I visited a silicone compounder who mixes pigment and curing agent into stock by hand on worn machines. One operator is to run two machines, so they want a two-roll mixing mill that turns its stock by itself. We expect to sell 60 a year.

**Work**
- Batches up to 20 kg, at about 1.15 kg/l. The finished sheet is at least 750 mm wide.
- Front roll surface speed is variable, up to at least 18 m/min. The rear roll runs 1.1 to 1.4 times as fast.
- The nip is set by hand from 1 to 10 mm, with at most 150 N at the hand. The rolls must never touch.
- Cold stock pushes the rolls apart with up to 160 kN in all, a warm band with 35 kN. The rolls take up to 25 kW, and about 10 kW averaged over a batch.
- A dropped tool must not break rolls or frame. The mill must run again within the shift.
- Many compounds are white, so grease or metal marks scrap a batch. Uncured stock tears when it is hung or pulled, and starts to cure above 50 °C.

**Safety**
- An emergency stop within reach at both ends of the rolls, front and rear, and at the controls.
- Empty rolls stop from full speed within 60° of turn, also when power or air fails.

**Site**
- Floor space 3.1 x 1.6 m between aisles, with 2.3 m of headroom. The fork-lift takes 4.5 t.
- Nip 950 to 1200 mm above the floor.
- 380 V, three-phase, 50 Hz, fused at 80 A.
- Air at 6 bar through G1/4.
- Water at 20 °C and 2 to 4 bar, 30 l/min, through G1 lines.
- Flat concrete floor with flush M16 sleeve anchors.

**Design reasoning**

**How much roll a 20 kg batch needs**

20 kg is 17.4 litres. Part of it runs as a band on the front roll, and the rest lies as a bank in the throat above the nip. I set white guides 830 mm apart on a roll face of 850, which gives the rolls room for the 750 mm sheet. With 360 mm rolls a 10 mm band holds π x 0.37 x 0.83 x 0.01 = 9.65 litres. The other 7.7 litres need a bank section of 93 cm². The throat up to the tops of the rolls offers 0.43 x 18² = 139 cm². With 300 mm rolls the band holds 8.1 litres, and the bank needs 112 cm² where the throat has only 97. So the rolls are 360 x 850.

I design for 180 kN of separating force, 90 kN a side. The bearings stand 1070 apart, so the bending moment is 180 x (1.07/4 - 0.85/8) = 29 kN m. A barrel with a 250 mm cavity has a section modulus of 3.5 million mm³, which gives 8 MPa; the 190 mm neck beside it sees 90 x 0.11 = 9.9 kN m, or 15 MPa. The roll bends by about 0.03 mm, so the sheet stays even.

The cavity also cools the roll. A pipe with eight 4 mm jets sprays its wall, and the water returns round the pipe through a rotary union. At 5 kW a roll, the 55 mm iron wall takes about 12 K at 32 W/m K, and the water warms by 10,000/(0.5 x 4190) = 5 K. That leaves 13 K for the water film and the stock itself. Channels drilled close under the surface would cool better, but they mean many deep holes in every roll, and the average load doesn't ask for them. The rolls are ductile iron GJS-600, cast on a core, turned, hardened, ground and chromed. Each has a proportional water valve and a sensor in its return.

**One motor, and a front roll that moves**

The rear roll stays put and the front roll moves to set the nip. Two motors would give a free speed ratio, but the front reducer would have to follow its roll. I drive the rear roll and gear the front one to it. With 16 and 20 teeth the ratio is 1.25. Module 20 gives a pitch centre distance of 360 mm, and the rolls stand 360.5 to 372 apart. Teeth with a long addendum of 22.5 still overlap by 406 - 372 = 34 mm at the widest nip.

A 30 kW motor at 1470 rpm drives through a 62:1 helical reducer. The rear roll turns at 23.7 rpm and the front at 19, which is 21.5 m/min. At 94% efficiency the rolls get 28 kW and 195 x 62 x 0.94 = 11,400 N m. An inverter varies the speed.

The brake sits on the motor's side of the reducer, where 300 N m does what 18,600 N m would have to do at the roll. Two pads at 2800 N, friction 0.4 and a radius of 0.135 m give that torque. A spring applies it and air releases it, so a lost supply stops the mill.

**Holding 90 kN a side, and letting go**

Hydraulic cylinders could set the nip and yield on overload, but they bring oil lines beside white stock. I use a Tr40 x 8 screw in each front post, turned by a handwheel through a 50:1 double worm box. One turn moves the roll 0.16 mm, and a counter shows the gap. Against 20 kN a side the screw needs 20,000 x 0.018 x 0.175 = 63 N m. With an assumed worm efficiency of 0.3 that is 4.2 N m at the wheel, or 67 N at its 62.5 mm rim radius. The thinnest section in the path of the thrust, 30.5 mm across, carries 123 MPa at 90 kN.

Between nut and bearing block lies a cast iron breaker ring with a 4 mm web. I expect it to shear at about 180 kN, after which the block can retreat 12 mm. The gears then still overlap by 22 mm. Ring and cup come out through a hatch in the block's side. Four hexagon stops between the blocks keep the rolls at least 0.5 mm apart.

Each frame is a closed window, so the force runs round inside it. An open-topped frame would let the posts spread. A solid closed one would trap the rolls, so the cap comes off: grooves in it grip tenons on the posts, and M16 screws hold it down. Taken as a beam on simple supports over the 300 mm window, the front post sees 90 x 0.3/4 = 6.75 kN m. The section left beside its bores has a modulus of about 66,000 mm³, so the stress is 102 MPa, and 204 MPa when the ring breaks. That is close to the yield of thick S235, though the real ends are partly clamped. At 120 frames a year I weld them from cut plate and bar, anneal them and mill the ways afterwards. Bronze strips guide the blocks.

**Turning stock that can't be hung**

Leading the band over rollers above the mill would stretch and tear it. Instead, two spinning acetal cones stand 1 mm off the front roll, travel inward, peel the band and curl it, and the curls go back into the nip. Each travels 250 mm. Parked, they still stand in the band, and leave 2 x (358 - 28) = 660 mm of sheet between them. A 50 mm air cylinder pulls with 1649 mm² x 0.6 MPa = 990 N, against the 500 N I allow on a cone. A traverse screw would hold any position, but the cones only need their two ends.

A 1 mm gap can't survive a roll that moves 11.5 mm. So the whole turner rides on rails on the caps and is strapped to the front bearing blocks.

**Keeping it clean, covered and buildable**

A pump greases the four roll bearings and the gear mesh. Relief valves let spent grease out on the outer side of the frames, into pans. Cones and guides are acetal, and the crumb tray is stainless steel. The housings are 2 mm sheet, laser cut, folded, welded and powder coated. Motors, reducer, couplings, bearings, unions, worm boxes, cylinders and switchgear are bought.

Assembly starts with the levelled base, the frames and the shelf. The rolls are dressed with bearings and blocks and lowered in, front roll first, and the caps go on. The gears follow with their water pipes, then the drive, the housings and the nip adjusters. The turner is built aside and lowered onto its rails.

**Against the brief**

- Batch: met with a 10 mm band. The parked cones cut 2 x 57 mm out of the band, so the bank needs 109 of the 139 cm².
- Sheet width: missed, with only 660 mm between the parked cones. Before release, the turner's uprights and outer stops must move out by 50 mm a side, which leaves 2 x (408 - 28) = 760 mm, and the straps must be led clear of the cones. The uprights would then stand over the runner blocks, so their shoes have to be worked out anew. The cones' rims would reach 408 + 70 = 478 mm from the middle, and the straps begin at 464.
- Speed and ratio: met, 21.5 m/min and 1.25. Power: met, 28 kW at the rolls at full speed. At 18 m/min the rated torque gives 23.7 kW, so a peak of 25 kW takes 6% of overload there, and the drive is laid out for 50%.
- Nip: met, 0.5 to 12 mm, with fixed stops. Hand force: about 67 N against a warm band, to be tested. Against cold stock at 80 kN a side it would be 268 N, which misses the 150 N. The buyer must be asked whether the nip has to close on cold stock; if so, the mill needs larger worm boxes with a higher ratio, since each screw would then take 252 N m.
- Separating force: met by calculation at 180 kN.
- Overload and restart within the shift: to be tested, since the strength of cast iron scatters. At 204 MPa the front posts have no room for that scatter, so they must first get a deeper section or a stronger steel such as S355.
- Clean stock, turned without tearing: to be tested. The turner's ball bushes run above the front roll, and the model has nothing to catch their grease yet, so a drip tray must be added under them.
- Stock below 50 °C: to be tested at 10 kW, with the water at 2 bar, where the flow of 30 l/min isn't shown yet. At a sustained 25 kW the roll wall alone would take 31 K, and the limit would be missed.
- Emergency stops: met, four on the frames and two at the controls.
- Stopping within 60°: to be tested. With about 0.55 kg m² at the motor, braking takes some 20° of the rear roll, and every 0.1 s of delay adds 14°.
- Space: met, 2765 x 1390 x 2056 mm over handles and tray. Nip height: met, 1075 mm.
- Mass: met on an estimate of 3700 kg without oil and water, still to be weighed.
- Electricity, air and water connections: met, with 60 A at full load. Anchors: met, eight slotted feet take M16 bolts.

The weakest point is the open nip. I left it free for loading and cutting, so a caught operator has to reach a button. Before release, trip bars along the front and the rear must be added to the emergency stop circuit, so that a body drawn toward the nip stops rolls and cones by itself. Until then the guarding of the nip is missed. The bars' height and distance from the nip have to be worked out, since the rolls may run on by 60°, which is 188 mm at their surface, and so does the way their switches join both channels of the stop loop. The model doesn't have these trip bars yet, and it still shows the turner's uprights, outer stops and straps in their old places. The gears' contact ratio falls to an estimated 1.17 at the widest nip. Going from 1 to 10 mm takes 56 turns on each wheel, and the operator must keep both counters alike. A roll comes out only after turner and caps. The base relies on its anchors, and has to be shimmed level so that the drive doesn't twist it.

design.py (build123d, millimetres) builds the pieces and their assembly, and ends with product, the parts list, where each made piece names the folder of its shop programs. Its other words: bodies: what moves as one, the first standing still; joins: how the copies of a body hold; joints: a tree, each at 0 in the pose drawn; stops: copies that meet at the end of a range; couples: gears, screws, belts and cables; order: each copy with the way it comes from, and how far; show: about six seconds of the product at work; stands: false if it is held, hung or bolted down; mounted: what a wall, door or bench holds; carries: the load of its use; yearly: how many are made in a year; spec: the ratings, loads, sizes and flows of such a product; drives: what moves each axis; tools: tool points with their payload; harnesses: wires and cables with their ends, holds and runs, cut to length; fills: oil, gas, sand, potting or vacuum in a vessel, not drawn. Part 1 of 8:

FILE: design.py
"""Two-roll silicone mixing mill, 360 x 850, with a two-cone stock turner.

x runs along the rolls from the middle of their face, y from the nip (the operator stands at -y), z from the floor.
"""
import math
from contextlib import contextmanager
from functools import cache

from build123d import *


SIDES = (-1, 1)
HAND = {-1: "left", 1: "right"}
PHASES = ("L1", "L2", "L3")

# ---- Base
LEFT_END, RIGHT_END, HALF_DEPTH = -1030, 1630, 530
LEG_TOP, RAIL_W, RAIL_H, RAIL_R = 90, 120, 80, 12
RAIL_WALL, LEG_WALL = 8, 5  # the rails' walls are tapped M8
BASE_TOP, BASE_MID, BASE_INSIDE = LEG_TOP + RAIL_H, (LEFT_END + RIGHT_END) / 2, HALF_DEPTH - RAIL_W
LEG, LEG_X, LEG_Y, FOOT_T = (40, 80), (-955, -620, 615, 1590), 460, 8
ANCHOR_SLOT, ANCHOR_Y = (44, 22), 62  # the mill is set down over flush M16 sleeve anchors; bolts 35 long go in from the side, under the base
BED_T, PAD_W, FLOOR_LAP = 30, 80, 22

# ---- Rolls
ROLL_D, ROLL_FACE, ROLL_Z = 360, 850, 1075
NIP, NIP_MIN, NIP_MAX, NIP_FORCE = 2, 0.5, 12, 180000
ROLL_Y = (ROLL_D + NIP) / 2
CAVITY_D, CAVITY_L, ROLL_BORE = 250, 740, 56  # water room
SHOULDER_D, NECK_THREAD, LAND_D, SEAT_D = 190, 150, 140, 130
BEARING_BORE, BEARING_D, BEARING_W = 160, 240, 80  # spherical roller bearing 24032
RACE_R, RACE_PLAY, ROLLER_D, ROLLER_L, ROLLER_TILT, ROLLERS = 111, 0.05, 18, 30, 11, 26  # each of its two rows
JOURNAL_D = BEARING_BORE + 0.03  # m6
JOURNAL_R, STEP_R = 1.6, 1  # at the shoulders, within the corners of bearing and hubs
THREAD_START, THREAD_END, SEAT_START, DRIVE_END = 578, 601, 650, 808  # along the neck
PLUG_D, PLUG_L, FINE_PITCH = 60, 24, 2  # plug M60 x 2 and locknuts M150 x 2
GEAR_MODULE, GEAR_W, BACKLASH = 20, 120, 0.8
FRONT_TEETH, FRONT_SHIFT, REAR_TEETH, REAR_SHIFT = 20, -0.1, 16, 0.15
GEAR_ADDENDUM = 22.5  # long teeth: the contact ratio is still 1.17 at the widest nip
GEAR_END = SEAT_START + GEAR_W
NECK_END = GEAR_END - 2  # short of the gear's face, so that the end plate clamps it
END_PLATE_D, END_PLATE_T, END_PLATE_CIRCLE, END_SPIGOT = 170, 20, 95, 22
LEFT_HAND_MARK = (6, 9)
ORING_FLOOR, ORING_GROOVE = 50.4, (-15.4, -10.6)  # for an O-ring 50 x 3.5
GEAR_KEY_L, GEAR_KEY_AT, DRIVE_KEY_L, DRIVE_KEY_AT = 100, 709, 140, 729  # two keys in each seat

# ---- Frames
FRAME_IN, FRAME_T, FRAME_HALF, FRAME_TOP = 480, 110, 505, 1285
FRAME_X, FRAME_OUT = FRAME_IN + FRAME_T / 2, FRAME_IN + FRAME_T
WINDOW_HALF, WINDOW_H = 410, 300
WINDOW_LOW, WINDOW_TOP, POST_W = ROLL_Z - WINDOW_H / 2, ROLL_Z + WINDOW_H / 2, FRAME_HALF - WINDOW_HALF
CAP_T = FRAME_TOP - WINDOW_TOP
SILL_T, ARCH_Z, ARCH_T, SKIN_T, TENON_W, TENON_H = 60, 620, 20, 10, 30, 20
LUG_L, LUG_T, LUG_BOLTS, LUG_DOWEL, DOWEL_D = 90, 25, [(-30, 52), (30, 52)], (0, 52), 12
CAP_GROOVE, CAP_GROOVE_H = (WINDOW_HALF - 0.3, WINDOW_HALF + TENON_W + 0.05), TENON_H + 0.3
CAP_BOLTS = [(x, y) for x in (-34, 34) for y in (-473, 473)]
GUARD_W, GUARD_T, GUARD_SCREWS = 80, 5, [(0, -15), (0, -45)]
WAY_W, WAY_T, WAY_ENDS, WAY_SCREWS = 50, 12, (-405, -5), [(0, y) for y in (-390, -130, 130, 390)]  # a strip for each block
WAY_FEED, WAY_GROOVE_D, WAY_GROOVE_DEPTH, WAY_GROOVE_BEND = (0, -85), 6, 1.2, 10  # grease from the cap
WAY_GROOVE = [(0, -376), (0, -354), *[(16 * (-1) ** k, 50 * k - 330) for k in range(5)], WAY_FEED]

# ---- Bearing blocks
BLOCK_H, BLOCK_TO_NIP, LEAD_IN = 288, 150, 1.5
BREAKER_STROKE = 12  # a front block gives way so far when its breaker ring shears, at the widest nip too
BLOCK_REAR = WINDOW_HALF - ROLL_Y
NUT_FRONT = BLOCK_REAR - (NIP_MAX - NIP)  # the nut stands out of its block, and meets the post at the widest nip
BLOCK_FRONT = NUT_FRONT - BREAKER_STROKE
WAY_SLOT, WAY_FLOORS = WAY_W + 0.4, (WAY_T - WINDOW_H / 2, WINDOW_H / 2 - WAY_T - 0.2)
WAY_NIPPLE, GREASE_HOLE = (-179, -118), 5  # in a front block
COVER_D, COVER_CIRCLE, COVER_BORE = 276, 258, 214
BEARING_FLOAT = 2  # each way; locating rings fill it at the drive end, and a warm roll grows toward the gears
COVER_SPIGOT = (FRAME_T - BEARING_W) / 2 - BEARING_FLOAT
INNER_COVER_T, COVER_FLANGE, COVER_H, SEAL_W, GREASE_PORT_R = 18, 14, 34, 15, 98
GREASE_PORTS = [(s * GREASE_PORT_R, 0, COVER_H) for s in SIDES]  # relief valve below, inlet above
REAR_BOLT_Z, STOP_PIN_Z, STOP_FLATS, STOP_STUD, STOP_RELIEF = (-70, 70), (-100, 100), 30, 22, (13, 4)
STOP_PIN_L = 2 * (ROLL_Y - BLOCK_TO_NIP) - (NIP - NIP_MIN)

# ---- Nip adjusters
NIP_THREAD, NIP_PITCH, NIP_REACH, NIP_ROOT_FLAT = 40, 8, 59, 2.8  # trapezoidal screw Tr 40 x 8
NIP_BORE, NIP_ROOT, NUT_ROOT = NIP_THREAD - NIP_PITCH, NIP_THREAD - NIP_PITCH - 1, NIP_THREAD + 1
THRUST_D, THRUST_T, THRUST_DEPTH, COLLAR_T = 68, 19, 47, 14  # thrust bearing 81208
THRUST_RING = 5
BUSH_D, BUSH_L, BUSH_FLANGE, BUSH_DEPTH, LOCKNUT_ROOM = 46, 28, 4, 18, 60
BUSH_GROOVE, BUSH_GROOVE_D = (-17, -11), 44  # leads grease round to the bush's holes
COLLAR_AT, JOURNAL_END = THRUST_DEPTH - THRUST_T, POST_W - BUSH_DEPTH + BUSH_FLANGE + 0.1  # from the post's window face
NIP_RELIEF, NIP_RELIEF_D = (1, COLLAR_AT - COLLAR_T), 30.5
LOCK_THREAD, LOCK_THREAD_END, LOCK_RELIEF, LOCK_RELIEF_D = (35, 1.5), POST_W - 1, (JOURNAL_END, JOURNAL_END + 2.5), 32.7
NUT_D, NUT_BODY, NUT_L, NUT_FLANGE, NUT_NOSE = 94, 58, 52, 38, 12  # its nose reaches on into the post
NUT_GREASE = 8  # from the block's front
NUT_PIN_L, NUT_PIN_DEPTH, NUT_PIN_Z = 100, 11, 45  # two dowels across the block lie on flats of the nut
NUT_FLAT, NUT_FLAT_L = NUT_PIN_Z - DOWEL_D / 2 - 0.1, BREAKER_STROKE + NUT_PIN_DEPTH + DOWEL_D / 2 + 0.3
NIP_TURNS = (NUT_L + NUT_NOSE) // NIP_PITCH + 2
NUT_MOUTH, NUT_MOUTH_L = NUT_ROOT + 1, 3  # countersinks take off the thread's thin ends
BREAKER_D, BREAKER_T, SLUG_D, CUP_D, CUP_RIM = 72, 8, NUT_BODY + 2, 80, 4
BREAKER_SEAT = NUT_L + BREAKER_T  # from the nut's face to the back of the ring, and from the block's front to the back of the cup
BREAKER_GROOVE, BREAKER_WEB = (SLUG_D - 6, SLUG_D), 4  # shears at about 180 kN, twice one side's rated load
HATCH, HATCH_R = (NUT_FLANGE - BREAKER_STROKE + 2, BREAKER_SEAT), 6  # cup, ring and slug slide out through the block's side; depths from its front
HATCH_H, HATCH_SCREWS = CUP_D + 2 * HATCH_R, [(21, -36), (21, 36)]
WORM_PLATE_T, WORM_W, WORM_CIRCLE, WORM_BORE = 20, 87, 85, 25  # worm box 050
WORM_SPIGOT_D, WORM_SPIGOT_L, WORM_PLATE_HOLE, WORM_KEY_L = 70, 92, 44, 70
WORM_DROP, INPUT_OUT, INPUT_DROP, INPUT_D = 50, 122, 80, 11  # worm box 030 ahead of it
WORM_RATIOS = (5, 10)
WORM_Y = FRAME_HALF + WORM_PLATE_T + WORM_W / 2
WORM_PLATE_SCREWS = [(x, z) for x in (-34, 34) for z in (-100, 74)]
DISC_D, DISC_T, COUNTER, COUNTER_SCREWS = 105, 15, (44, 54, 40), [(0, -20), (0, 20)]
DISC_HOLE, DISC_RECESS, COUNTER_BORE, COUNTER_SLEEVE, COUNTER_SET_SCREW = 16, 3, 14, 24, 12
WHEEL_D, WHEEL_SEAT, WHEEL_HUB, WHEEL_DISH = 140, 62, 26, 48
WHEEL_TURN = {-1: 192, 1: 24}

# ---- Main drive
STAGE_CENTRES, STAGE_RATIOS = (280, 225, 160), (3.875, 4, 4)  # from the output down
STAGE_FACES = ((-130, -20), (-10, 70), (80, 130))
REDUCER_X, REDUCER_W, REDUCER_R, REDUCER_BOSS, REDUCER_FOOT_T = 1220, 320, 260, 20, 35
REDUCER_JOURNALS, OUTPUT_D, OUTPUT_L, PINION_D, PINION_L = (130, 85, 60, 50), 120, 210, 42, 105
REDUCER_COVERS = (260, 170, 120, 170)
REDUCER_FEET = [(x, y) for x in (-195, 195) for y in (-240, 240)]
REDUCER_FACE = REDUCER_W / 2 + REDUCER_BOSS
REDUCER_PAD_T = 25
HUB_TIGHT = 0.04  # the coupling hubs are shrunk on
MOTOR_Z = ROLL_Z - sum(STAGE_CENTRES)
MOTOR_X, MOTOR_HEIGHT, MOTOR_SHAFT_D, MOTOR_SHAFT_L, MOTOR_FOOT_T = 820, 200, 55, 110, 25  # IEC 200L
MOTOR_FEET = [(-133 - x, y) for x in (0, 305) for y in (-159, 159)]
MOTOR_PAD_T = MOTOR_Z - MOTOR_HEIGHT - BASE_TOP
MOTOR_RPM, MOTOR_NM, ROTOR_D, ROTOR = 1470, 195, 200, (-395, -175)
BRAKE_DISC_D, BRAKE_DISC_T, BRAKE_X, BRAKE_R, BRAKE_GAP, CALIPER_W = 315, 12, 982, 135, 1, 92
BRAKE_BOLTS = [(-70, -38), (-70, 38)]
PAD_D, PAD_T, FIXED_PAD_GAP, CALIPER_FLOAT, BRAKE_SLEEVE_D, SLEEVE_BORE, BRAKE_SLEEVE_L = 44, 10, 0.5, 3, 22, 12.5, 75  # the float also takes up the fixed pad's wear
BRAKE_SPACER_T = REDUCER_X - REDUCER_W / 2 - BRAKE_X - CALIPER_W / 2
CALIPER_H, CHAMBER_D, CHAMBER_L, EXHAUST_INLET = 110, 88, 80, (0, 26, 12)  # the brake's spring chamber, and the valve on it
COUPLING_HALF, COUPLING_D, COUPLING_FLANGE, COUPLING_CIRCLE, COUPLING_BOLTS = 170, 320, 25, 280, 10

# ---- Inner guards
GEAR_GUARD, GEAR_GUARD_CORNER, GEAR_GUARD_DEPTH, GEAR_GUARD_STUD_Z, UNION_HOLE = (896, 474), 96, 203, (-95, 95), 140
GEAR_HATCH, GEAR_HATCH_AT, HATCH_LAP = (140, 200), (0, -90), 24  # over the mesh and the pan
SHROUD_R, SHROUD_HOLE, SHROUD_CIRCLE, SHROUD_TAB, SHROUD_ROOM = 175, 150, 400, (60, 42), 3  # the guards of both couplings
SHROUD_LIP, SHROUD_LIP_FROM, SHROUD_SCREW = 28, 48, (SHROUD_R + 16, 30)  # where the halves are screwed together
COLLAR_R, COLLAR_FROM = 78, FRAME_OUT + COVER_H + SHROUD_ROOM  # round the rear roll's neck
SHROUD_X = REDUCER_X - REDUCER_FACE
SHROUD_L = {ROLL_Z: SHROUD_X - SEAT_START + 4, MOTOR_Z: SHROUD_X - MOTOR_X - 1}

# ---- Water, grease and air
G1, G12, G14, G18 = (33.25, 2.309), (20.96, 1.814), (13.16, 1.337), (9.73, 0.907)  # pipe threads: diameter, pitch
G1_DEPTH = 22
UNION_X, UNION_BEARINGS = GEAR_END + END_PLATE_T, (40, 80)
UNION_PIN, UNION_OUT, UNION_IN, UNION_PIPE, UNION_PORT_R = 90, 114, 164, 146, 44
PIPE_D, PIPE_WALL, PIPE_L, PIPE_THREAD, JET_D, JET_PITCH, JETS = 16, 2, 1350, 16, 4, 85, 8
PIPE_PLUG_T, PIPE_PILOT_D, PIPE_PILOT_L = 12, 12, 32
STEADY_D, STEADY_W, STEADY_FLANGE, STEADY_FUNNEL, STEADY_BORE, STEADY_AT = 52, 20, 4, 14, PIPE_PILOT_D + 1, 446
STAY_RISE, STAY_H, STAY_T, STAY_L, STAY_SCREWS = 52, 48, 3, 620, [(y, 85) for y in (-290, 0, 290)]  # over the unions' axes
STAY_SLOT = 2 * (NIP_MAX + BREAKER_STROKE) + 12
MANIFOLD_X, MANIFOLD, GALLERY_X, GALLERY_Z, GALLERY_D = -860, (120, 200, 60), 32, 28, 22
MANIFOLD_PORTS, MANIFOLD_BOLTS = (-75, -165), [(0, -30), (0, -95)]
VALVE_L, CONTROL_VALVE_L, TEE_L, TAIL_L, HOSE_D, WATER_BORE = 56, 70, 56, 44, 20, 14
COIL_SOCKET, PROBE_SEAT, PROBE_L = (44, 30, 34), (20, 0, 24), 50
WATER_BOX, WATER_BOX_AT, WATER_BOX_SCREWS, WATER_BOX_PITCH = (150, 36, 20), (290, 690), [(-66, 0), (66, 0)], 30  # on the left frame
WATER_HOSES = {"Front supply": 880, "Front return": 930, "Rear supply": 685, "Rear return": 750}  # cut lengths
PUMP_X, PUMP_Y, PUMP_BOLTS = -790, -450, [(-85, -15), (85, -15)]
PUMP_OUTLETS, GREASE_D, GREASE_ELBOW = [(20 * k - 40, 90, 65) for k in range(5)], 6, (12, 19, 20, 12)
NOZZLE, NOZZLE_AT, NOZZLE_SCREWS, NOZZLE_JET = (130, 30, 20), (16, 1220), [(-7, 0), (7, 0)], 3  # over the mesh of the gears
NOZZLE_PORT = (SEAT_START + GEAR_W / 2 - FRAME_OUT - GUARD_T, 0, NOZZLE[2] / 2)
PAN, PAN_Z, PAN_SCREWS = (210, 720, 45), 790, [(-250, 820), (250, 820)]
DRAIN_Y, DRAIN_L, DRIP_PAN, DRIP_PAN_Z = -60, 20, (54, 560, 28), 803  # in the gear pan; under the bearings at the drive end
AIR_UNIT_AT, AIR_UNIT_SCREWS, AIR_INLET = (330, 620), [(-45, 45), (45, 45)], (-50, 0, 29)
VALVE_BLOCK_AT, VALVE_BLOCK_SCREWS = (-286, 1570), [(0, -68), (0, 68)]
AIR_VALVES, AIR_VALVE_H, AIR_PORTS, AIR_D = (-19, 0, 19), 100, (30, 46), 8
AIR_ELBOW, SPEED_VALVE = (30, 56, 28, 43), (19, 30, 26, 17)  # across, high, and the socket's reach and height

# ---- Ways of cables and hoses
CONE_CABLE_D, MOTOR_CABLE_D, REED_PAIR_D, MOUNT_H, MOUNT_SCREW = 8.1, 24.5, 6, 9, 14
ROOF_GLANDS = {name: (640, -230 + 40 * k) for k, name in enumerate(("air", "brake", "turner", 1, -1))}
RISE_X, RISE_Y, RISE_FIRST, RISE_PITCH, RISE_TIE_Z = 650, (-216, -44), -182, 26, (-240, -120, 0, 120)  # the cable riser in the hood, about the rolls' height
HOSE_HOLES, CABLE_HOLE, WAY_HOLE_D = {-1: (-338, 1675), 1: (-360, 1835)}, (-196, 1938), 28  # in the right upright
HOSE_TUBE_D, HOSE_TUBE_WALL, HOSE_TUBE_X = 28, 2, (170, FRAME_IN + 10)
GROMMET_D, GROMMET_L, GROMMET_HOSES, GROMMET_LEADS = HOSE_TUBE_D - 2 * HOSE_TUBE_WALL, 8, [(-3, -5), (-3, 5)], (6.5, 0)
HEAD_HOLE, HEAD_HOLE_D, HEAD_MOUNT = (35, 1623), 24, (40, 1796)  # on a carriage
CONE_CABLE_TIES = {-1: (400, 150, -60), 1: (420,)}  # along the tie bar
CONE_CABLE_LENGTHS = {-1: (187, 325, 210, 245, 250, 210, 535, 680), 1: (187, 310, 210, 215, 535, 525)}  # from hold to hold
GREASE_TIE_Y, GREASE_TIE_Z, CAP_TIE_Y, CAP_TIE_Z = -426, (420, 570, 720, 860, 970, 1080), (-330, -195, -60, 75), 1262  # up the front posts, along the caps
ARCH_TIE_Z, DECK_TIE_X, DECK_TIE_Y = 570, (-340, -170, 0, 170, 340), -390  # from frame to frame under the shelf
LOOM_D, DOOR_LOOM_D, BRANCH_D, MAINS_D, FORK_OUT, CORNER_CUT, PLUG_LENGTHS = 8.6, 13, 7, 18, 26, 7, {"ferrule": 5, "screw": 2, "ring": 11}
LOOM_X, LOOM_Y, WALL_TIE_Z, ROOF_TIE_Y = {-1: -840, 1: 700}, -345, (640, 880, 1120), (-420, -210, 0, 210, 420)  # the stop loop inside the housings
REAR_TIE_X = {-1: -680, 1: 626}
WATER_CABLE_D, WATER_TIE_Y, WATER_TIE_Z = 7.2, (-190, -50, 90), (490, 400)  # along the left frame, down its rear post
AIR_TIE_X, AIR_TIE_Z, LOOP_TIE = (1400, 1200, 1000, 800), 835, (820, -220)  # behind the switchgear box, and under it
DOOR_TIE_X, DOOR_TIE_Z, LID_TIE = 1502, 1294, (1455, 1080)
DOOR_TIES = [(DOOR_TIE_X, z, 90) for z in (1120, 1220)] + [(x, DOOR_TIE_Z, 0) for x in (1410, 1260, 1110)]
BRANCH_TIES = [(985, DOOR_TIE_Z, 0), (1074, 1215, 90)]  # toward the key switch and the buttons
REED, REED_AT, VALVE_SOCKETS = (30, 10, 7), (53, 303), {-1: (-28, 40, 10), 1: (-28, 60, 10), "cable": (14, 75, 10)}
REED_TIES, HOSE_TIES, UPRIGHT_TIE = {-1: (143, 268, 393, 486), 1: (213, 118, 62)}, (130, 260, 390), (-360, 1730)  # along the cylinders; over the valve block
CONE_GLAND, MOTOR_GLAND, BRAKE_PORT = (0, -97, 138), (-15, -250, 0), (-110, -70, 0)

# ---- Stock turner
TRACK_Y, TRACK_L, TRACK_H, RUNNER_H = -295, 360, 29, 55  # rail 35 with square blocks
TRACK_SCREWS = [(0, 80 * k) for k in range(-2, 3)]
RUNNER_SCREWS = [(x, y) for x in (-25, 25) for y in (-25, 25)]
SHOE_Y, SHOE, RUNNER_PITCH = -272, (80, 266, 50), 150
SHOE_Z = FRAME_TOP + RUNNER_H
UPRIGHT_T, UPRIGHT_Y, UPRIGHT_Z = 20, (-400, -165), (1345, 2056)
UPRIGHT_OUT = FRAME_IN + UPRIGHT_T
UPRIGHT_SLOT, UPRIGHT_SLOT_AT, SPARE_HOLES = (130, 22), (-364, 1935), [(-376, 1820), (-352, 1820)]  # in the left one
RIB_Y, RIB_T, AIR_ELBOW_AT = -240, 15, (28, -75)
SHAFT_D, SHAFT_Y, SHAFT_Z, SHAFT_SEAT = 50, -280, (1796, 1992), 5
TIE_D, TIE_Y, TIE_Z = 36, -189, 1976
BUSH_BLOCK_L, BUSH_BLOCK_W, BUSH_BLOCK_AXIS = 210, 122, 52
BUSH_BLOCK_SCREWS = [(x, z) for x in (-80, 80) for z in (-50, 50)]
CARRIAGE_IN, CARRIAGE_OUT, CARRIAGE_X = 108, 358, {-1: -108, 1: 172}
CARRIAGE_W, CARRIAGE_T, CARRIAGE_LOW = 196, 16, 1575
CARRIAGE_Y = SHAFT_Y + BUSH_BLOCK_AXIS
BUFFER_T = FRAME_IN - CARRIAGE_OUT - BUSH_BLOCK_L / 2
CYLINDER_Z = {-1: 1697, 1: 1894}  # by the upright that carries it; it moves the far carriage
CYLINDER_L, CYLINDER_CAP, ROD_SHOULDER, ROD_THREAD = 556, 32, 37, 32  # ISO 15552, 50 x 450
CYLINDER_RECESS, ROD_SIZE = (40.2, 4.5), (16, 1.5)  # ISO mounting 50
CYLINDER_SCREWS = [(a, b) for a in (-23.25, 23.25) for b in (-23.25, 23.25)]
DRAG_X, DRAG_T, DRAG_SCREWS = 66, 20, (-13, 13)
LINK_L = FRAME_IN + CARRIAGE_IN + DRAG_X - DRAG_T / 2 - CYLINDER_L - ROD_SHOULDER - 8
LINK_FLATS, LINK_TAP, LINK_END, LINK_THREAD = 24, 27, LINK_L + DRAG_T + 18, 21
STRAP_Y, STRAP_W, STRAP_T, STRAP_Z = -361, 78, 16, (1135, 1437)
STRAP_RELIEF, STRAP_RELIEF_T, STRAP_LAND = (ROLL_Z + BLOCK_H / 2, UPRIGHT_Z[0]), 1.5, STRAP_W - 2 * BREAKER_STROKE
STRAP_LOW = [(STRAP_Y + y, z) for y in (-15, 15) for z in (1170, 1202)]
STRAP_HIGH = [(STRAP_Y + y, z) for y in (-15, 15) for z in (1402, 1424)]

# ---- Cone heads; heights are measured from the front roll's axis, along the cone's
HEAD_TILT, CONE_GAP = 25, 1  # cold; a cone that is 30 K warmer takes up half of the gap
CONE_TIP_D, CONE_NECK_D, CONE_D, CONE_NECK, CONE_RIM, CONE_TOP = 56, 60, 140, 224, 310, 332
HUB_D, HUB_FLANGE, HUB_TOP, HUB_FLOOR, HUB_RECESS, CONE_CIRCLE, CONE_SHAFT_D = 100, 12, 455, 403, 50, 120, 28
HUB_KEY_PLAY = 0.08  # keyway D10, for a hub that slides on by hand
BRACKET_UNDER, BRACKET_T, BRACKET_NOSE, BRACKET_TOP, BRACKET_BEND = 425, 20, 100, 1670, 32
BRACKET_BOLTS, BRACKET_HOLE = [(x, z) for x in (-70, 70) for z in (1602, 1644)], 16
ADAPTER_T, FLANGE_W, FLANGE_T, PILOT_D = 20, 178, 13, 130
FLANGE_SCREWS = [(x, y) for x in (-73, 73) for y in (-73, 73)]
FLANGE_AT = BRACKET_UNDER + BRACKET_T + ADAPTER_T
TILT_SIN, TILT_COS = math.sin(math.radians(HEAD_TILT)), math.cos(math.radians(HEAD_TILT))
KNEE_Y = CARRIAGE_Y + CARRIAGE_T + BRACKET_T
KNEE_Z = ROLL_Z + (BRACKET_UNDER + (KNEE_Y + ROLL_Y) * TILT_SIN) / TILT_COS
KNEE_TO_CONE = (KNEE_Z - ROLL_Z) * TILT_SIN + (KNEE_Y + ROLL_Y) * TILT_COS

# ---- Stock guides
BAR_D, BAR_HOLE, BAR_L, BAR_Z = 20, 20.2, 1190, 1608
GUIDE_POST_X, GUIDE_POST, GUIDE_POST_TOP = 522, (25, 100), 1657
GUIDE_FOOT_T, GUIDE_FOOT_SCREWS = 15, [(40, -28), (40, 28)]
GUIDE_X, GUIDE_T, GUIDE_HALF, GUIDE_TOP, GUIDE_TIP, GUIDE_GAP, GUIDE_EDGE_R = 415, 30, 145, 1480, 55, 0.6, 12
GUIDE_Y = (NIP - NIP_MIN) / 2  # the middle of the shut nip
HANGER_T, HANGER_W, HANGER_Z, HANGER_BOLTS = 20, 70, (1235, 1643), (1320, 1455)
HANGER_STOP_Z = 1260  # a screw bears on the cap there, and takes the bank's side push
SKIRT, SKIRT_X = [(30, -70, 20), (75, 60), (125, 195, 20)], ROLL_FACE / 2 + 1  # half of the outline that laps the rolls' ends

# ---- Shelf, tray and covers
SHELF_Z, SHELF_TUBE, SHELF_WALL, DECK_T, CLEAT_T = 640, 50, 3, 3, 10
SHELF_BOLT, SHELF_RIB, SHELF_RIB_Y = (432, 622), (8, 25), (-220, 0, 220)
TRAY_Y, TRAY_FLOOR, TRAY_H, TRAY_SLOPE, TRAY_T = 80, (872, 1038), 66, 62, 1.5
COVER_W, COVER_HEIGHT, COVER_Z, BATTEN = 956, 416, 380, 25
COVER_SCREWS = [(s * (FRAME_IN - BATTEN / 2), z) for s in SIDES for z in (-192, 192)]

# ---- Housings
SHEET, BEND_R, RETURN, HOUSING_TOP, BELT_Z, DRIVE_LEFT = 2, 2, 40, 1378, 735, 600
JAMB_Y, WALL_IN = HALF_DEPTH - RETURN, HALF_DEPTH - SHEET
GEAR_HOUSING, DRIVE_HOUSING, HOOD = (LEFT_END, -FRAME_OUT), (DRIVE_LEFT, RIGHT_END), (FRAME_OUT, RIGHT_END)
STUD_Y, STUD_HOLE, TAB_STUD_Z, TAB_Z, TAB_EDGE = 470, 18, 812, (795, 865), 18  # housings and gear guard hang on studs of the posts
STIFFENER, STIFFENER_X = (50, 1000, 20), (940, 1270)
EAVE = 32
PANEL_W, PANEL_H, PANEL_GAP, PANEL_X = 940, 480, 3, sum(DRIVE_HOUSING) / 2
LOW_PANEL_Z, HIGH_PANEL_Z = BASE_TOP + PANEL_GAP + PANEL_H / 2, 1050
JAMB_W, JAMB_T, JAMB_L = 40, 6, 400
PANEL_SCREW_X, PANEL_SCREW_Z, PANEL_STUD_Z = 456, (-180, 180), (-150, 150)
END_HATCH, END_HATCH_AT = (520, 280), (-60, 410)  # an arm reaches the front panel's nuts and the hood's bolts through it
HOOD_FAN_AT, HOOD_FAN_D, HOOD_FAN_PLATE, HOOD_FAN_LEAD = (60, 1160), 260, 320, (-50, 0, -95)  # draws the drive's heat out
HOOD_FAN_SCREWS = [(a, b) for a in (-140, 140) for b in (-140, 140)]
ANGLE, ANGLE_T, ANGLE_L, ANGLE_BOLTS = 40, 5, 980, [(x, 25) for x in (-400, 0, 400)]

# ---- Doors
DOOR_DEPTH, PIVOT_IN, PIVOT_EDGE, DOOR_GAP, DOOR_LIFT = 22, 12, 14, 4, 1.6
DOOR_SWING = round(2 * math.degrees(math.atan((PIVOT_EDGE + DOOR_GAP) / PIVOT_IN)), 1)
DOOR_BAR_W, DOOR_BAR_T, KEEPER_T = 40, 12, 12
PIVOT_D, PIVOT_L, PIVOT_HOLE, PIVOT_PASS, PIVOT_PINS, PIVOT_PIN_OUT = 8, 4, 8.2, 10, (24, 60), 9
PIVOT_SEAT = PIVOT_D - 0.03  # reamed undersize, so that the lower pin cannot shake out
END_DOOR_Z, END_DOOR_SPLIT, END_DOOR_AJAR, END_LOCK_Z = (BASE_TOP + DOOR_BAR_T, HOUSING_TOP - EAVE), 142, 6, 770
SILL_BOLTS = [(11, -300), (11, 300)]
INTERLOCK_Z, INTERLOCK_SCREWS = (1180, 1260), [(0, -18), (0, 18)]
LOCK_EDGE, LOCK_GRIP = 57, DOOR_DEPTH + KEEPER_T
CAM_L, CAM_W, CAM_T, CAM_RAMP = 45, 20, 4, (7, 3.2)
SPINDLE_END = LOCK_GRIP + CAM_T - 0.2
SWITCH_DOOR_X, SWITCH_DOOR_Z, SWITCH_LOCK_Z = (782, 1558), (795, 1327), 1060
SCREEN_BOX_AT, SCREEN_BOX = (1324, 1066), (376, 480, 32)
FOAM_W, FOAM_T, FOAM_GAP, SEAL_LIP = 8, 6, 4, 12  # the seals of both electric doors, and the lips that press them
GUTTER_OUT, GUTTER_IN, GUTTER_H = 10, 36, 20  # round the switchgear door, from its edges
SCREEN_HINGE_D, SCREEN_HINGE_Z, SCREEN_SWING = 10, (-160, 160), 110

# ---- Controls
DEVICE_HOLE, DEVICE_THREAD = 22.5, (22, 1.5)  # 22 mm control devices
CONTACT, CONTACT_ROW = (30, 36, 42), 24
SCREEN_AT, SCREEN, SCREEN_BODY = (4, 134), (200, 146, 8), (176, 122, 32)
SCREEN_SCREWS = [(x, y) for x in (-94, 94) for y in (-67, 67)]
BUZZER_AT, SCREEN_LOCK_AT = (0, 4), (-138, 6)
SCREEN_BUTTONS = [(x, z) for z in (-69, -149) for x in (-94, 0, 94)]
LEGEND_AT, LEGEND = (1017, 1081), (186, 208, 1.5)
LEGEND_BUTTONS = [(x, z) for z in (33, -17) for x in (-55, 0, 55)]
METER_AT, METER_CUTOUT, KEY_SWITCH_AT = (1000, 1240), (92, 45), (883, 1270)
STOP_BOX_Z, STOP_BOX, STOP_BASE_T = 1224, (64, 106, 66), 24
STOP_BUTTONS, STOP_BOX_SCREWS = [(0, 20), (0, -20)], [(-12, -40), (12, -40)]
STOP_LID_SCREWS = [(x, y) for x in (-25, 25) for y in (-46, 46)]
CONDUIT_D, CONDUIT_OUT, CONDUIT_UP = 14, 84, 42
BEACON_AT = (1515, -450)

# ---- Switchgear
BOX_LEFT, BOX_BACK, BOX_Z = 760, -198, (779, 1343)
BOX_FLOOR, BOX_CEILING = BOX_Z[0] + SHEET, BOX_Z[1] - SHEET
GEAR_PLATE_AT, GEAR_PLATE, GEAR_PLATE_T, STANDOFF_L = (1065, 1073), (476, 486), 3, 20
GEAR_PLATE_Y = BOX_BACK - STANDOFF_L - GEAR_PLATE_T
GEAR_PLATE_SCREWS = [(x, z) for x in (-230, 230) for z in (-175, 230)]
DIN_X, DIN_Z, DIN_H, DIN_SCREWS, END_CLAMP = (878, 1298), (1213, 1022, 856), 7.5, [(-195, 0), (195, 0)], (6, 44, 32)
DUCT_X, DUCT_Z, DUCT_W, DUCT_H, DUCT_SCREWS = (875, 1205), (1298, 1128, 916), 30, 60, [(-150, 0), (150, 0)]
DUCT_BREAKS = (900, 920, 960, 1020, 1080, 1120, 1160)
RISER_X, RISER_Z = DUCT_X[0] - DUCT_W / 2, (DUCT_Z[2] - DUCT_W / 2, DUCT_Z[0] + DUCT_W / 2)
CONTROLLER_X, CONE_INVERTER_X, BREAKER_X, EARTH_X = 957, (1074, 1160), 1252, 1160
RAISED_RAIL_AT, RAISED_RAIL_L, PILLAR_L, PILLARS = (sum(CONE_INVERTER_X) / 2, DIN_Z[1]), 170, 60, [(-60, 0), (60, 0)]
TERMINALS_X = {"left side": 928, "turner": 1072, "right side": 990, "water": 1022}
RAIL_ROWS = ({"Safety relay": [908], "Power supply": [CONTROLLER_X], "Circuit breaker": [1018, *CONE_INVERTER_X], "Temperature controller": [1117], "Main breaker": [BREAKER_X]},
             {"Controller": [CONTROLLER_X], "Main contactor": [BREAKER_X]},
             {"Side terminals": [TERMINALS_X["left side"]], "Control terminals": [TERMINALS_X["turner"]], "Short terminals": [*TERMINALS_X.values()][2:], "Earth terminals": [EARTH_X]})
ENTRY_H, ENTRY_FUNNEL, GLAND_Y = 30, 2, -330  # where wires enter the devices, over the rail; where the motor cables leave
ENTRY_Y = GEAR_PLATE_Y - DIN_H - ENTRY_H
INVERTER_AT, INVERTER, INVERTER_ENDS = (1425, 1076), (230, 400, 220), 178
HEAT_SINK_W, HEAT_SINK_H = 210, 80  # stands out through the back of the box, in the hood fan's draught
INVERTER_Y = BOX_BACK - SHEET + HEAT_SINK_H
INVERTER_SCREWS = [(x, z) for x in (-90, 90) for z in (-190, 190)]
INVERTER_TERMINALS = {"mains": (-75, 118, 3, 14), "motor": (0, 118, 6, 14), "earth": (70, 118, 1, 14), "control": (-75, 190, 8, 6)}  # x, height, poles, pitch
FAN_AT, FAN_CUTOUT, FAN_LEAD, ISOLATOR_AT, ISOLATOR, ISOLATOR_ENTRY = (-325, 940), 223, (-109, -100, -70), (-460, 1220), (70, 84, 76), 38
OUTLET_AT, FAN_GLAND, MAINS_TIE_X = (-360, 1180), (1590, BOX_BACK, 1280), (1490, 1340)
LARGE_GLANDS = {"motor": (INVERTER_AT[0], INVERTER_Y - INVERTER_TERMINALS["motor"][1]), "supply": (RIGHT_END - SHEET - ISOLATOR_ENTRY, ISOLATOR_AT[0])}
SMALL_GLANDS = {**{name: (x, ENTRY_Y) for name, x in TERMINALS_X.items()}, **{s: (x, GLAND_Y) for s, x in zip(SIDES, CONE_INVERTER_X)}, "earth": (EARTH_X - 30, ENTRY_Y)}
SUPPLY_GLAND_AT, EARTH_FLANGE = (-380, 280), 2
EARTH_STUDS = {"base": (EARTH_X - 30, -440, BASE_TOP), "end rail": (RIGHT_END - RAIL_W / 2, 0, BASE_TOP), "drive housing": (RIGHT_END - SHEET, -140, BASE_TOP + 50),
               "hood": (1120, -400, BOX_FLOOR), "door": (DOOR_TIE_X, -WALL_IN, DOOR_TIE_Z), "screen door": (1475, -WALL_IN - SCREEN_BOX[2], 900)}
FAN_SCREWS = [(a, b) for a in (-119, 119) for b in (-119, 119)]

# ---- Standard sizes
PITCH = {4: 0.7, 5: 0.8, 6: 1, 8: 1.25, 10: 1.5, 12: 1.75, 16: 2, 20: 2.5}
CORE = {4: 3.3, 5: 4.2, 6: 5, 8: 6.8, 10: 8.5, 12: 10.2, 16: 14, 20: 17.5, ROD_SIZE: 14.5, G18: 8.8, G14: 11.8, G12: 19, G1: 30.9}  # tap drills
CLEAR = {4: 4.5, 5: 5.5, 6: 6.6, 8: 9, 10: 11, 12: 13.5, 16: 17.5, 20: 22}
CAP_HEAD = {4: 7, 5: 8.5, 6: 10, 8: 13, 10: 16, 12: 18, 16: 24}
COUNTERBORE = {4: 8, 5: 10, 6: 11, 8: 14, 10: 18, 12: 20, 16: 26}
SOCKET = {4: 3, 5: 4, 6: 5, 8: 6, 10: 8, 12: 10, 16: 14}
FLATS = {6: 10, 8: 13, 10: 16, 12: 18, 16: 24, 20: 30}
HEX_HEAD = {6: 4, 8: 5.3, 10: 6.4, 12: 7.5, 16: 10, 20: 12.5}
NUT_H = {6: 5.2, 8: 6.8, 10: 8.4, 12: 10.8, 16: 14.8}
BUTTON_HEAD = {4: (7.6, 2.2), 5: (9.5, 2.75), 6: (10.5, 3.3)}
CLINCH = {4: (5.4, 7.9, 2), 5: (6.4, 8.7, 2), 6: (8.7, 11, 4)}  # hole, body and height
STUD_L, STUD_FLANGE, WIDE_WASHER_T = 20, 1.5, 4  # M8
# DIN 6885 keys by shaft: width, height, depth in the shaft, depth in the hub
KEYS = {11: (4, 4, 2.5, 1.8), 25: (8, 7, 4, 3.3), 28: (8, 7, 4, 3.3), 42: (12, 8, 5, 3.3), 55: (16, 10, 6, 4.3), 120: (32, 18, 11, 7.4), 130: (32, 18, 11, 7.4)}
KEY_TIGHT, KEYWAY_R = 0.03, 0.6  # seats P9; the corners of the large keyways


# ======================================================================== Features
ADD, CUT = Mode.ADD, Mode.SUBTRACT
UP = (Align.CENTER, Align.CENTER, Align.MIN)
TO = {"+x": Rot(0, 90, 0), "-x": Rot(0, -90, 0), "+y": Rot(-90, 0, 0), "-y": Rot(90, 0, 0), "+z": Rot(0, 0, 0), "-z": Rot(180, 0, 0)}
ALONG_X, ALONG_Y = {-1: "-x", 1: "+x"}, {-1: "-y", 1: "+y"}
ORIGIN = [(0, 0, 0)]


def on(point, way="+z", spin=0):
    """A place at point, with its z along way."""
    return Pos(*point) * TO[way] * Rot(0, 0, spin)


def span(size):
    """From and to: a pair as it is, a number about zero."""
    return sorted(size) if isinstance(size, (tuple, list)) else (-size / 2, size / 2)


def width(pair):
    return pair[1] - pair[0]


def middle(pair):
    return (pair[0] + pair[1]) / 2


def circle(d, count, start=0):
    """Points on a bolt circle."""
    turns = [math.radians(start + 360 * k / count) for k in range(count)]
    return [(d / 2 * math.cos(t), d / 2 * math.sin(t)) for t in turns]


def at_x(x, points):
    return [(x, y, z) for y, z in points]


def at_y(y, points):
    return [(x, y, z) for x, z in points]


def at_z(z, points):
    return [(x, y, z) for x, y in points]


def shifted(points, du, dv):
    return [(u + du, v + dv) for u, v in points]


def oblong(u, v, r=0):
    """The corners of a rectangle, with their radius."""
    (u0, u1), (v0, v1) = span(u), span(v)
    return [(u0, v0, r), (u1, v0, r), (u1, v1, r), (u0, v1, r)]


def both_sides(half):
    """A symmetric outline from its right half."""
    return [*half, *[(-p[0], *p[1:]) for p in reversed(half)]]


def outline(plane, corners):
    """A sketch through corners (u, v) or (u, v, radius)."""
    with BuildSketch(plane) as sketch:
        Polygon(*[c[:2] for c in corners], align=None)
        for u, v, r in (c for c in corners if len(c) == 3 and c[2]):
            fillet(sketch.vertices().sort_by_distance((u, v, 0))[0], r)
    return sketch.sketch


def prism(axis, corners, length, mode=ADD):
    """An outline extruded along x (corners y, z), y (x, z) or z (x, y)."""
    a, b = span(length)
    plane = {"x": Plane.YZ.offset(a), "y": Plane.XZ.offset(-b), "z": Plane.XY.offset(a)}[axis]
    extrude(outline(plane, corners), b - a, dir=plane.z_dir, mode=mode)


def turned(profile, mode=ADD):
    """A profile of (diameter, z) or (diameter, z, radius), revolved about z."""
    revolve(outline(Plane.XZ, [(p[0] / 2, *p[1:]) for p in profile]), Axis.Z, mode=mode)


def ring(bore, d, length, mode=ADD):
    turned(oblong((bore, d), length), mode)


def block(x, y, z, mode=ADD):
    x, y, z = span(x), span(y), span(z)
    with Locations((middle(x), middle(y), middle(z))):
        Box(width(x), width(y), width(z), mode=mode)


def boss(d, length, way="+z", points=ORIGIN, mode=ADD):
    with Locations(*[on(p, way) for p in points]):
        Cylinder(d / 2, length, align=UP, mode=mode)


def drill(d, depth, way="+z", points=ORIGIN):
    boss(d, depth, way, points, CUT)


def thread_of(size):
    """Diameter and pitch of a metric size; fine and pipe threads are given so."""
    return size if isinstance(size, tuple) else (size, PITCH[size])


def tap(size, depth, way, points):
    """Blind tapped holes, drilled three pitches deeper than the thread."""
    d, pitch = thread_of(size)
    drill(d, depth, way, points)
    drill(CORE[size], math.ceil(depth + 3 * pitch), way, points)


def lead_in(d, size, way, points):
    """Chamfers the mouths of holes of diameter d."""
    with Locations(*[on(p, way) for p in points]):
        Cone(d / 2 + size, d / 2, size, align=UP, mode=CUT)


def grease_port(y, z, depth):
    """A drilling across a post or block: one end takes a nipple and the other a plug, so that the piece serves on both sides."""
    for s in SIDES:
        drill(6, depth, ALONG_X[-s], [(s * FRAME_T / 2, y, z)])  # M6
    drill(GREASE_HOLE, FRAME_T, "+x", [(-FRAME_T / 2, y, z)])


def counterbore(m, depth, way, points):
    """Clearance holes for cap screws whose heads lie 1 under the face."""
    drill(CLEAR[m], depth, way, points)
    drill(COUNTERBORE[m], m + 1, way, points)


def hexagon(flats, length, mode=ADD):
    prism("z", circle(flats / math.cos(math.pi / 6), 6), length, mode)


def slots(length, w, depth, places):
    """Round-ended slots, long in each place's x, sunk along its z."""
    with BuildSketch(*[Plane(p) for p in places]) as sketch:
        SlotOverall(length, w)
    extrude(sketch.sketch, depth, mode=CUT)


def key_turns(d):
    """Where the keys lie round a shaft: those that carry a roll's torque have two."""
    return (0, 180) if d >= OUTPUT_D else (0,)


def keyseat(d, length, z):
    """Closed keyseats in a shaft along z, the first on its +x side."""
    w, h, deep, _ = KEYS[d]
    for turn in key_turns(d):
        slots(length, w - KEY_TIGHT, h, [Rot(0, 0, turn) * on((d / 2 - deep, 0, z), "+x")])


def keyed_bore(d, length, tight=0, play=0):
    w, _, _, deep = KEYS[d]
    ring(0, d - tight, length, CUT)
    prism("z", oblong(d + 2 * deep, w, KEYWAY_R) if len(key_turns(d)) > 1 else oblong((0, d / 2 + deep), w + play), length, CUT)


def box_tube(axis, w, h, wall, r, length):
    prism(axis, oblong(w, h, r), length)
    prism(axis, oblong(w - 2 * wall, h - 2 * wall, r - wall), length, CUT)


def folded(line, t=SHEET, r=BEND_R):
    """The section of a bent sheet that lies to the left of line."""
    points = [Vector(*p) for p in line]
    normals = [Vector(a.Y - b.Y, b.X - a.X).normalized() for a, b in zip(points, points[1:])]
    right, left = [], []
    for k, p in enumerate(points):
        a, b = normals[max(k - 1, 0)], normals[min(k, len(normals) - 1)]
        q, bent, leftward = p + (a + b) * (t / (1 + a.dot(b))), 0 < k < len(normals), a.cross(b).Z > 0
        right.append((p.X, p.Y, (r + t * leftward) * bent))
        left.append((q.X, q.Y, (r + t * (not leftward)) * bent))
    return right + left[::-1]


def channel(u, floor, rim):
    """A sheet folded up at both ends of u."""
    u0, u1 = span(u)
    return folded([(u0, rim), (u0, floor), (u1, floor), (u1, rim)])


def pan(x, z, face, depth):
    """A sheet that faces -y at y = face, with four edges folded back."""
    (x0, x1), (z0, z1), relief = span(x), span(z), SHEET + BEND_R
    prism("z", channel(x, face, face + depth), (z0 + relief, z1 - relief))
    prism("x", [(v, u, r) for u, v, r in channel(z, face, face + depth)], (x0 + relief, x1 - relief))


def vents(columns, rows, place):
    """A field of slots too narrow for a finger."""
    slots(80, 6, SHEET, [place * Pos(100 * (i - (columns - 1) / 2), 18 * (j - (rows - 1) / 2), 0) for i in range(columns) for j in range(rows)])


def hatch_screws(opening):
    return [(u * (opening[0] + HATCH_LAP) / 2, v * (opening[1] + HATCH_LAP) / 2) for u in SIDES for v in SIDES]


def hatch(opening, place):
    """An opening in a sheet, with holes for the clinch nuts of its cover."""
    prism("z", [(u + place[0], v + place[1], r) for u, v, r in oblong(*opening, 10)], 2 * SHEET, CUT)
    drill(CLINCH[6][0], 2 * SHEET, "+z", at_z(-SHEET, shifted(hatch_screws(opening), *place)))


def hatch_cover_blank(opening):
    prism("z", oblong(*[side + 2 * HATCH_LAP for side in opening], 5), (0, SHEET))
    drill(CLEAR[6], SHEET, "+z", at_z(0, hatch_screws(opening)))


def foot_tabs(r, w, reach, turns):
    """Tabs on z = 0, bent outward from walls that stand r from the z axis."""
    for turn in turns:
        extrude(outline(Plane.XZ.rotated((0, 0, turn)), folded([(r + reach, SHEET), (r, SHEET), (r, 10)])), w / 2, both=True)


# ======================================================================== Base
def base_rail(length, mitred, tapped=()):
    """Box tube along x; its long side is at -y."""
    with BuildPart() as rail:
        box_tube("x", RAIL_W, RAIL_H, RAIL_WALL, RAIL_R, length)
        for s in SIDES if mitred else ():
            prism("z", [(s * length / 2, -RAIL_W / 2), (s * length / 2, RAIL_W / 2), (s * (length / 2 - RAIL_W), RAIL_W / 2)], RAIL_H, CUT)
        if tapped:
            drill(8, RAIL_WALL, "-z", at_z(RAIL_H / 2, tapped))  # M8
    return rail.part


@cache
def make_front_rail():
    housing = shifted(ANGLE_BOLTS, PANEL_X - BASE_MID, SHEET - RAIL_W / 2)
    pump = shifted(PUMP_BOLTS, PUMP_X - BASE_MID, PUMP_Y + HALF_DEPTH - RAIL_W / 2)
    return base_rail(RIGHT_END - LEFT_END, True, housing + pump)


@cache
def make_rear_rail():
    housing = shifted(ANGLE_BOLTS, BASE_MID - PANEL_X, SHEET - RAIL_W / 2)
    manifold = [(BASE_MID - MANIFOLD_X - x, SHEET - RAIL_W / 2 - y) for x, y in MANIFOLD_BOLTS]
    return base_rail(RIGHT_END - LEFT_END, True, housing + manifold)


@cache
def make_end_rail():
    return base_rail(2 * HALF_DEPTH, True, [(y, SHEET + DOOR_BAR_W / 2 + x - RAIL_W / 2) for x, y in SILL_BOLTS])


@cache
def make_cross_rail():
    return base_rail(2 * BASE_INSIDE, False)


@cache
def make_frame_bed():
    with BuildPart() as bed:
        block(FRAME_T, 2 * BASE_INSIDE, (-BED_T, 0))
        drill(16, BED_T, "-z", [(x, s * (WINDOW_HALF - y), 0) for x, y in LUG_BOLTS for s in SIDES])  # M16
        drill(DOWEL_D, BED_T, "-z", [(LUG_DOWEL[0], s * (WINDOW_HALF - LUG_DOWEL[1]), 0) for s in SIDES])
    return bed.part


@cache
def make_base_floor():
    """Shuts the drive in from below, and catches drips."""
    with BuildPart() as floor:
        block(RIGHT_END - LEFT_END - 2 * (RAIL_W - FLOOR_LAP), 2 * (BASE_INSIDE + FLOOR_LAP), (-SHEET, 0))
        with Locations(*[(x - BASE_MID, s * LEG_Y, 0) for x in LEG_X[1:3] for s in SIDES]):
            block(60, 100, (-SHEET, 0), CUT)
    return floor.part


def pad(t, thread):
    with BuildPart() as plate:
        block(PAD_W, PAD_W, (0, t))
        drill(thread, t)
    return plate.part


@cache
def make_motor_pad():
    return pad(MOTOR_PAD_T, 16)


@cache
def make_reducer_pad():
    return pad(REDUCER_PAD_T, 20)


@cache
def make_leg():
    with BuildPart() as leg:
        box_tube("z", *LEG, LEG_WALL, 2 * LEG_WALL, (0, LEG_TOP - FOOT_T))
    return leg.part


@cache
def make_foot_plate():
    with BuildPart() as plate:
        prism("z", oblong(80, (-45, 86), 4), (0, FOOT_T))
        slots(*ANCHOR_SLOT, FOOT_T, [Pos(0, ANCHOR_Y, 0)])
    return plate.part


# ======================================================================== Frames
def post_blank():
    """A frame post on z = 0, with its window face on y = 0."""
    top = WINDOW_TOP - BASE_TOP
    block(FRAME_T, (-POST_W, 0), (0, top))
    block(FRAME_T, (-TENON_W, 0), (top, top + TENON_H))
    tap(16, 32, "-z", [(x, y + WINDOW_HALF, top) for x, y in CAP_BOLTS if y < 0])
    tap(4, 10, "+y", at_y(-POST_W, shifted(STOP_BOX_SCREWS, 0, STOP_BOX_Z - BASE_TOP)))
    for s in SIDES:
        tap(12, 24, ALONG_X[-s], [(s * FRAME_T / 2, WINDOW_HALF - SHELF_BOLT[0], SHELF_BOLT[1] - BASE_TOP)])


@cache
def make_front_post():
    axis = ROLL_Z - BASE_TOP
    with BuildPart() as post:
        post_blank()
        drill(BUSH_D, POST_W, "-y", [(0, 0, axis)])
        drill(THRUST_D, THRUST_DEPTH, "-y", [(0, 0, axis)])
        drill(LOCKNUT_ROOM, BUSH_DEPTH, "+y", [(0, -POST_W, axis)])
        grease_port(BUSH_DEPTH - POST_W - middle(BUSH_GROOVE), axis, 10)
        tap(10, 22, "+y", at_y(-POST_W, shifted(WORM_PLATE_SCREWS, 0, axis)))
    return post.part


@cache
def make_rear_post():
    with BuildPart() as post:
        post_blank()
        counterbore(16, POST_W, "+y", [(0, -POST_W, ROLL_Z - BASE_TOP + z) for z in REAR_BOLT_Z])
    return post.part


@cache
def make_frame_sill():
    with BuildPart() as sill:
        block(FRAME_T, 2 * WINDOW_HALF, (-SILL_T, 0))
        tap(6, 14, "-z", at_z(0, WAY_SCREWS))
        tap(8, 16, "-x", at_x(FRAME_T / 2, GUARD_SCREWS))
    return sill.part

@cache
def make_window_guard():
    """Shuts the gap between the bearing blocks toward gears and coupling."""
    with BuildPart() as guard:
        prism("x", oblong(GUARD_W, (-SILL_T, WINDOW_H + 20), 5), (0, GUARD_T))
        drill(CLEAR[8], GUARD_T, "+x", at_x(0, GUARD_SCREWS))
        drill(CLEAR[6], GUARD_T, "+x", at_x(0, shifted(NOZZLE_SCREWS, -NOZZLE_AT[0], NOZZLE_AT[1] - WINDOW_LOW)))
    return guard.part


def skin(*tapped):
    with BuildPart() as plate:
        block(SKIN_T, 2 * WINDOW_HALF, (0, WINDOW_LOW - SILL_T - ARCH_Z))
        for thread, points in tapped:
            drill(thread, SKIN_T, "+x", at_x(-SKIN_T / 2, shifted(points, 0, -ARCH_Z)))
    return plate.part


@cache
def make_inner_skin():
    return skin()


@cache
def make_outer_skin():
    return skin((8, PAN_SCREWS), (5, shifted(WATER_BOX_SCREWS, *WATER_BOX_AT)))


@cache
def make_arch_bar():
    with BuildPart() as bar:
        block(FRAME_T - 2 * SKIN_T, 2 * WINDOW_HALF, (0, ARCH_T))
    return bar.part


@cache
def make_frame_lug():
    with BuildPart() as lug:
        block(FRAME_T, (0, LUG_L), (0, LUG_T))
        drill(CLEAR[16], LUG_T, "+z", at_z(0, LUG_BOLTS))
        drill(DOWEL_D, LUG_T, "+z", at_z(0, [LUG_DOWEL]))
    return lug.part


@cache
def make_cover_batten():
    with BuildPart() as batten:
        block(BATTEN, BATTEN, COVER_HEIGHT - 4)
        tap(6, 14, "+y", [(0, -BATTEN / 2, z) for x, z in COVER_SCREWS if x > 0])
    return batten.part


@cache
def make_frame_cap():
    with BuildPart() as cap:
        block(FRAME_T, 2 * FRAME_HALF, (0, CAP_T))
        for s in SIDES:  # the outer flanks of these grooves tie the posts together
            block(FRAME_T, [s * y for y in CAP_GROOVE], (0, CAP_GROOVE_H), CUT)
        counterbore(16, CAP_T, "-z", at_z(CAP_T, CAP_BOLTS))
        tap(6, 14, "+z", at_z(0, WAY_SCREWS))
        tap(8, 18, "-z", at_z(CAP_T, shifted(TRACK_SCREWS, 0, TRACK_Y)))
        tap(10, 22, "-z", [(s * (GUIDE_POST_X + x - FRAME_X), GUIDE_Y + y, CAP_T) for x, y in GUIDE_FOOT_SCREWS for s in SIDES])
        tap(16, 28, "-z", [(0, 0, CAP_T)])  # for an eye bolt
        drill(6, 10, "-z", at_z(CAP_T, [WAY_FEED]))  # M6 for the upper way's nipple
        drill(GREASE_HOLE, CAP_T, "+z", at_z(0, [WAY_FEED]))
    return cap.part


@cache
def make_way_strip():
    with BuildPart() as strip:
        block(WAY_W, WAY_ENDS, (0, WAY_T))
        counterbore(6, WAY_T, "-z", at_z(WAY_T, WAY_SCREWS[:2]))
        with BuildLine() as zigzag:  # grease groove
            FilletPolyline(*at_z(WAY_T - WAY_GROOVE_DEPTH + WAY_GROOVE_D / 2, WAY_GROOVE), radius=WAY_GROOVE_BEND)
        with BuildSketch(Plane(zigzag.line @ 0, x_dir=(0, 0, 1), z_dir=zigzag.line % 0)):
            Circle(WAY_GROOVE_D / 2)
        sweep(mode=CUT)
        drill(CLEAR[6], WAY_T, "+z", at_z(0, [WAY_GROOVE[0], WAY_FEED]))  # grease wells at its ends
    return strip.part


# ======================================================================== Rolls
def mirrored(profile):
    """A profile of (diameter, z), on the other side of z = 0 and in the opposite order."""
    return [(p[0], -p[1], *p[2:]) for p in reversed(profile)]
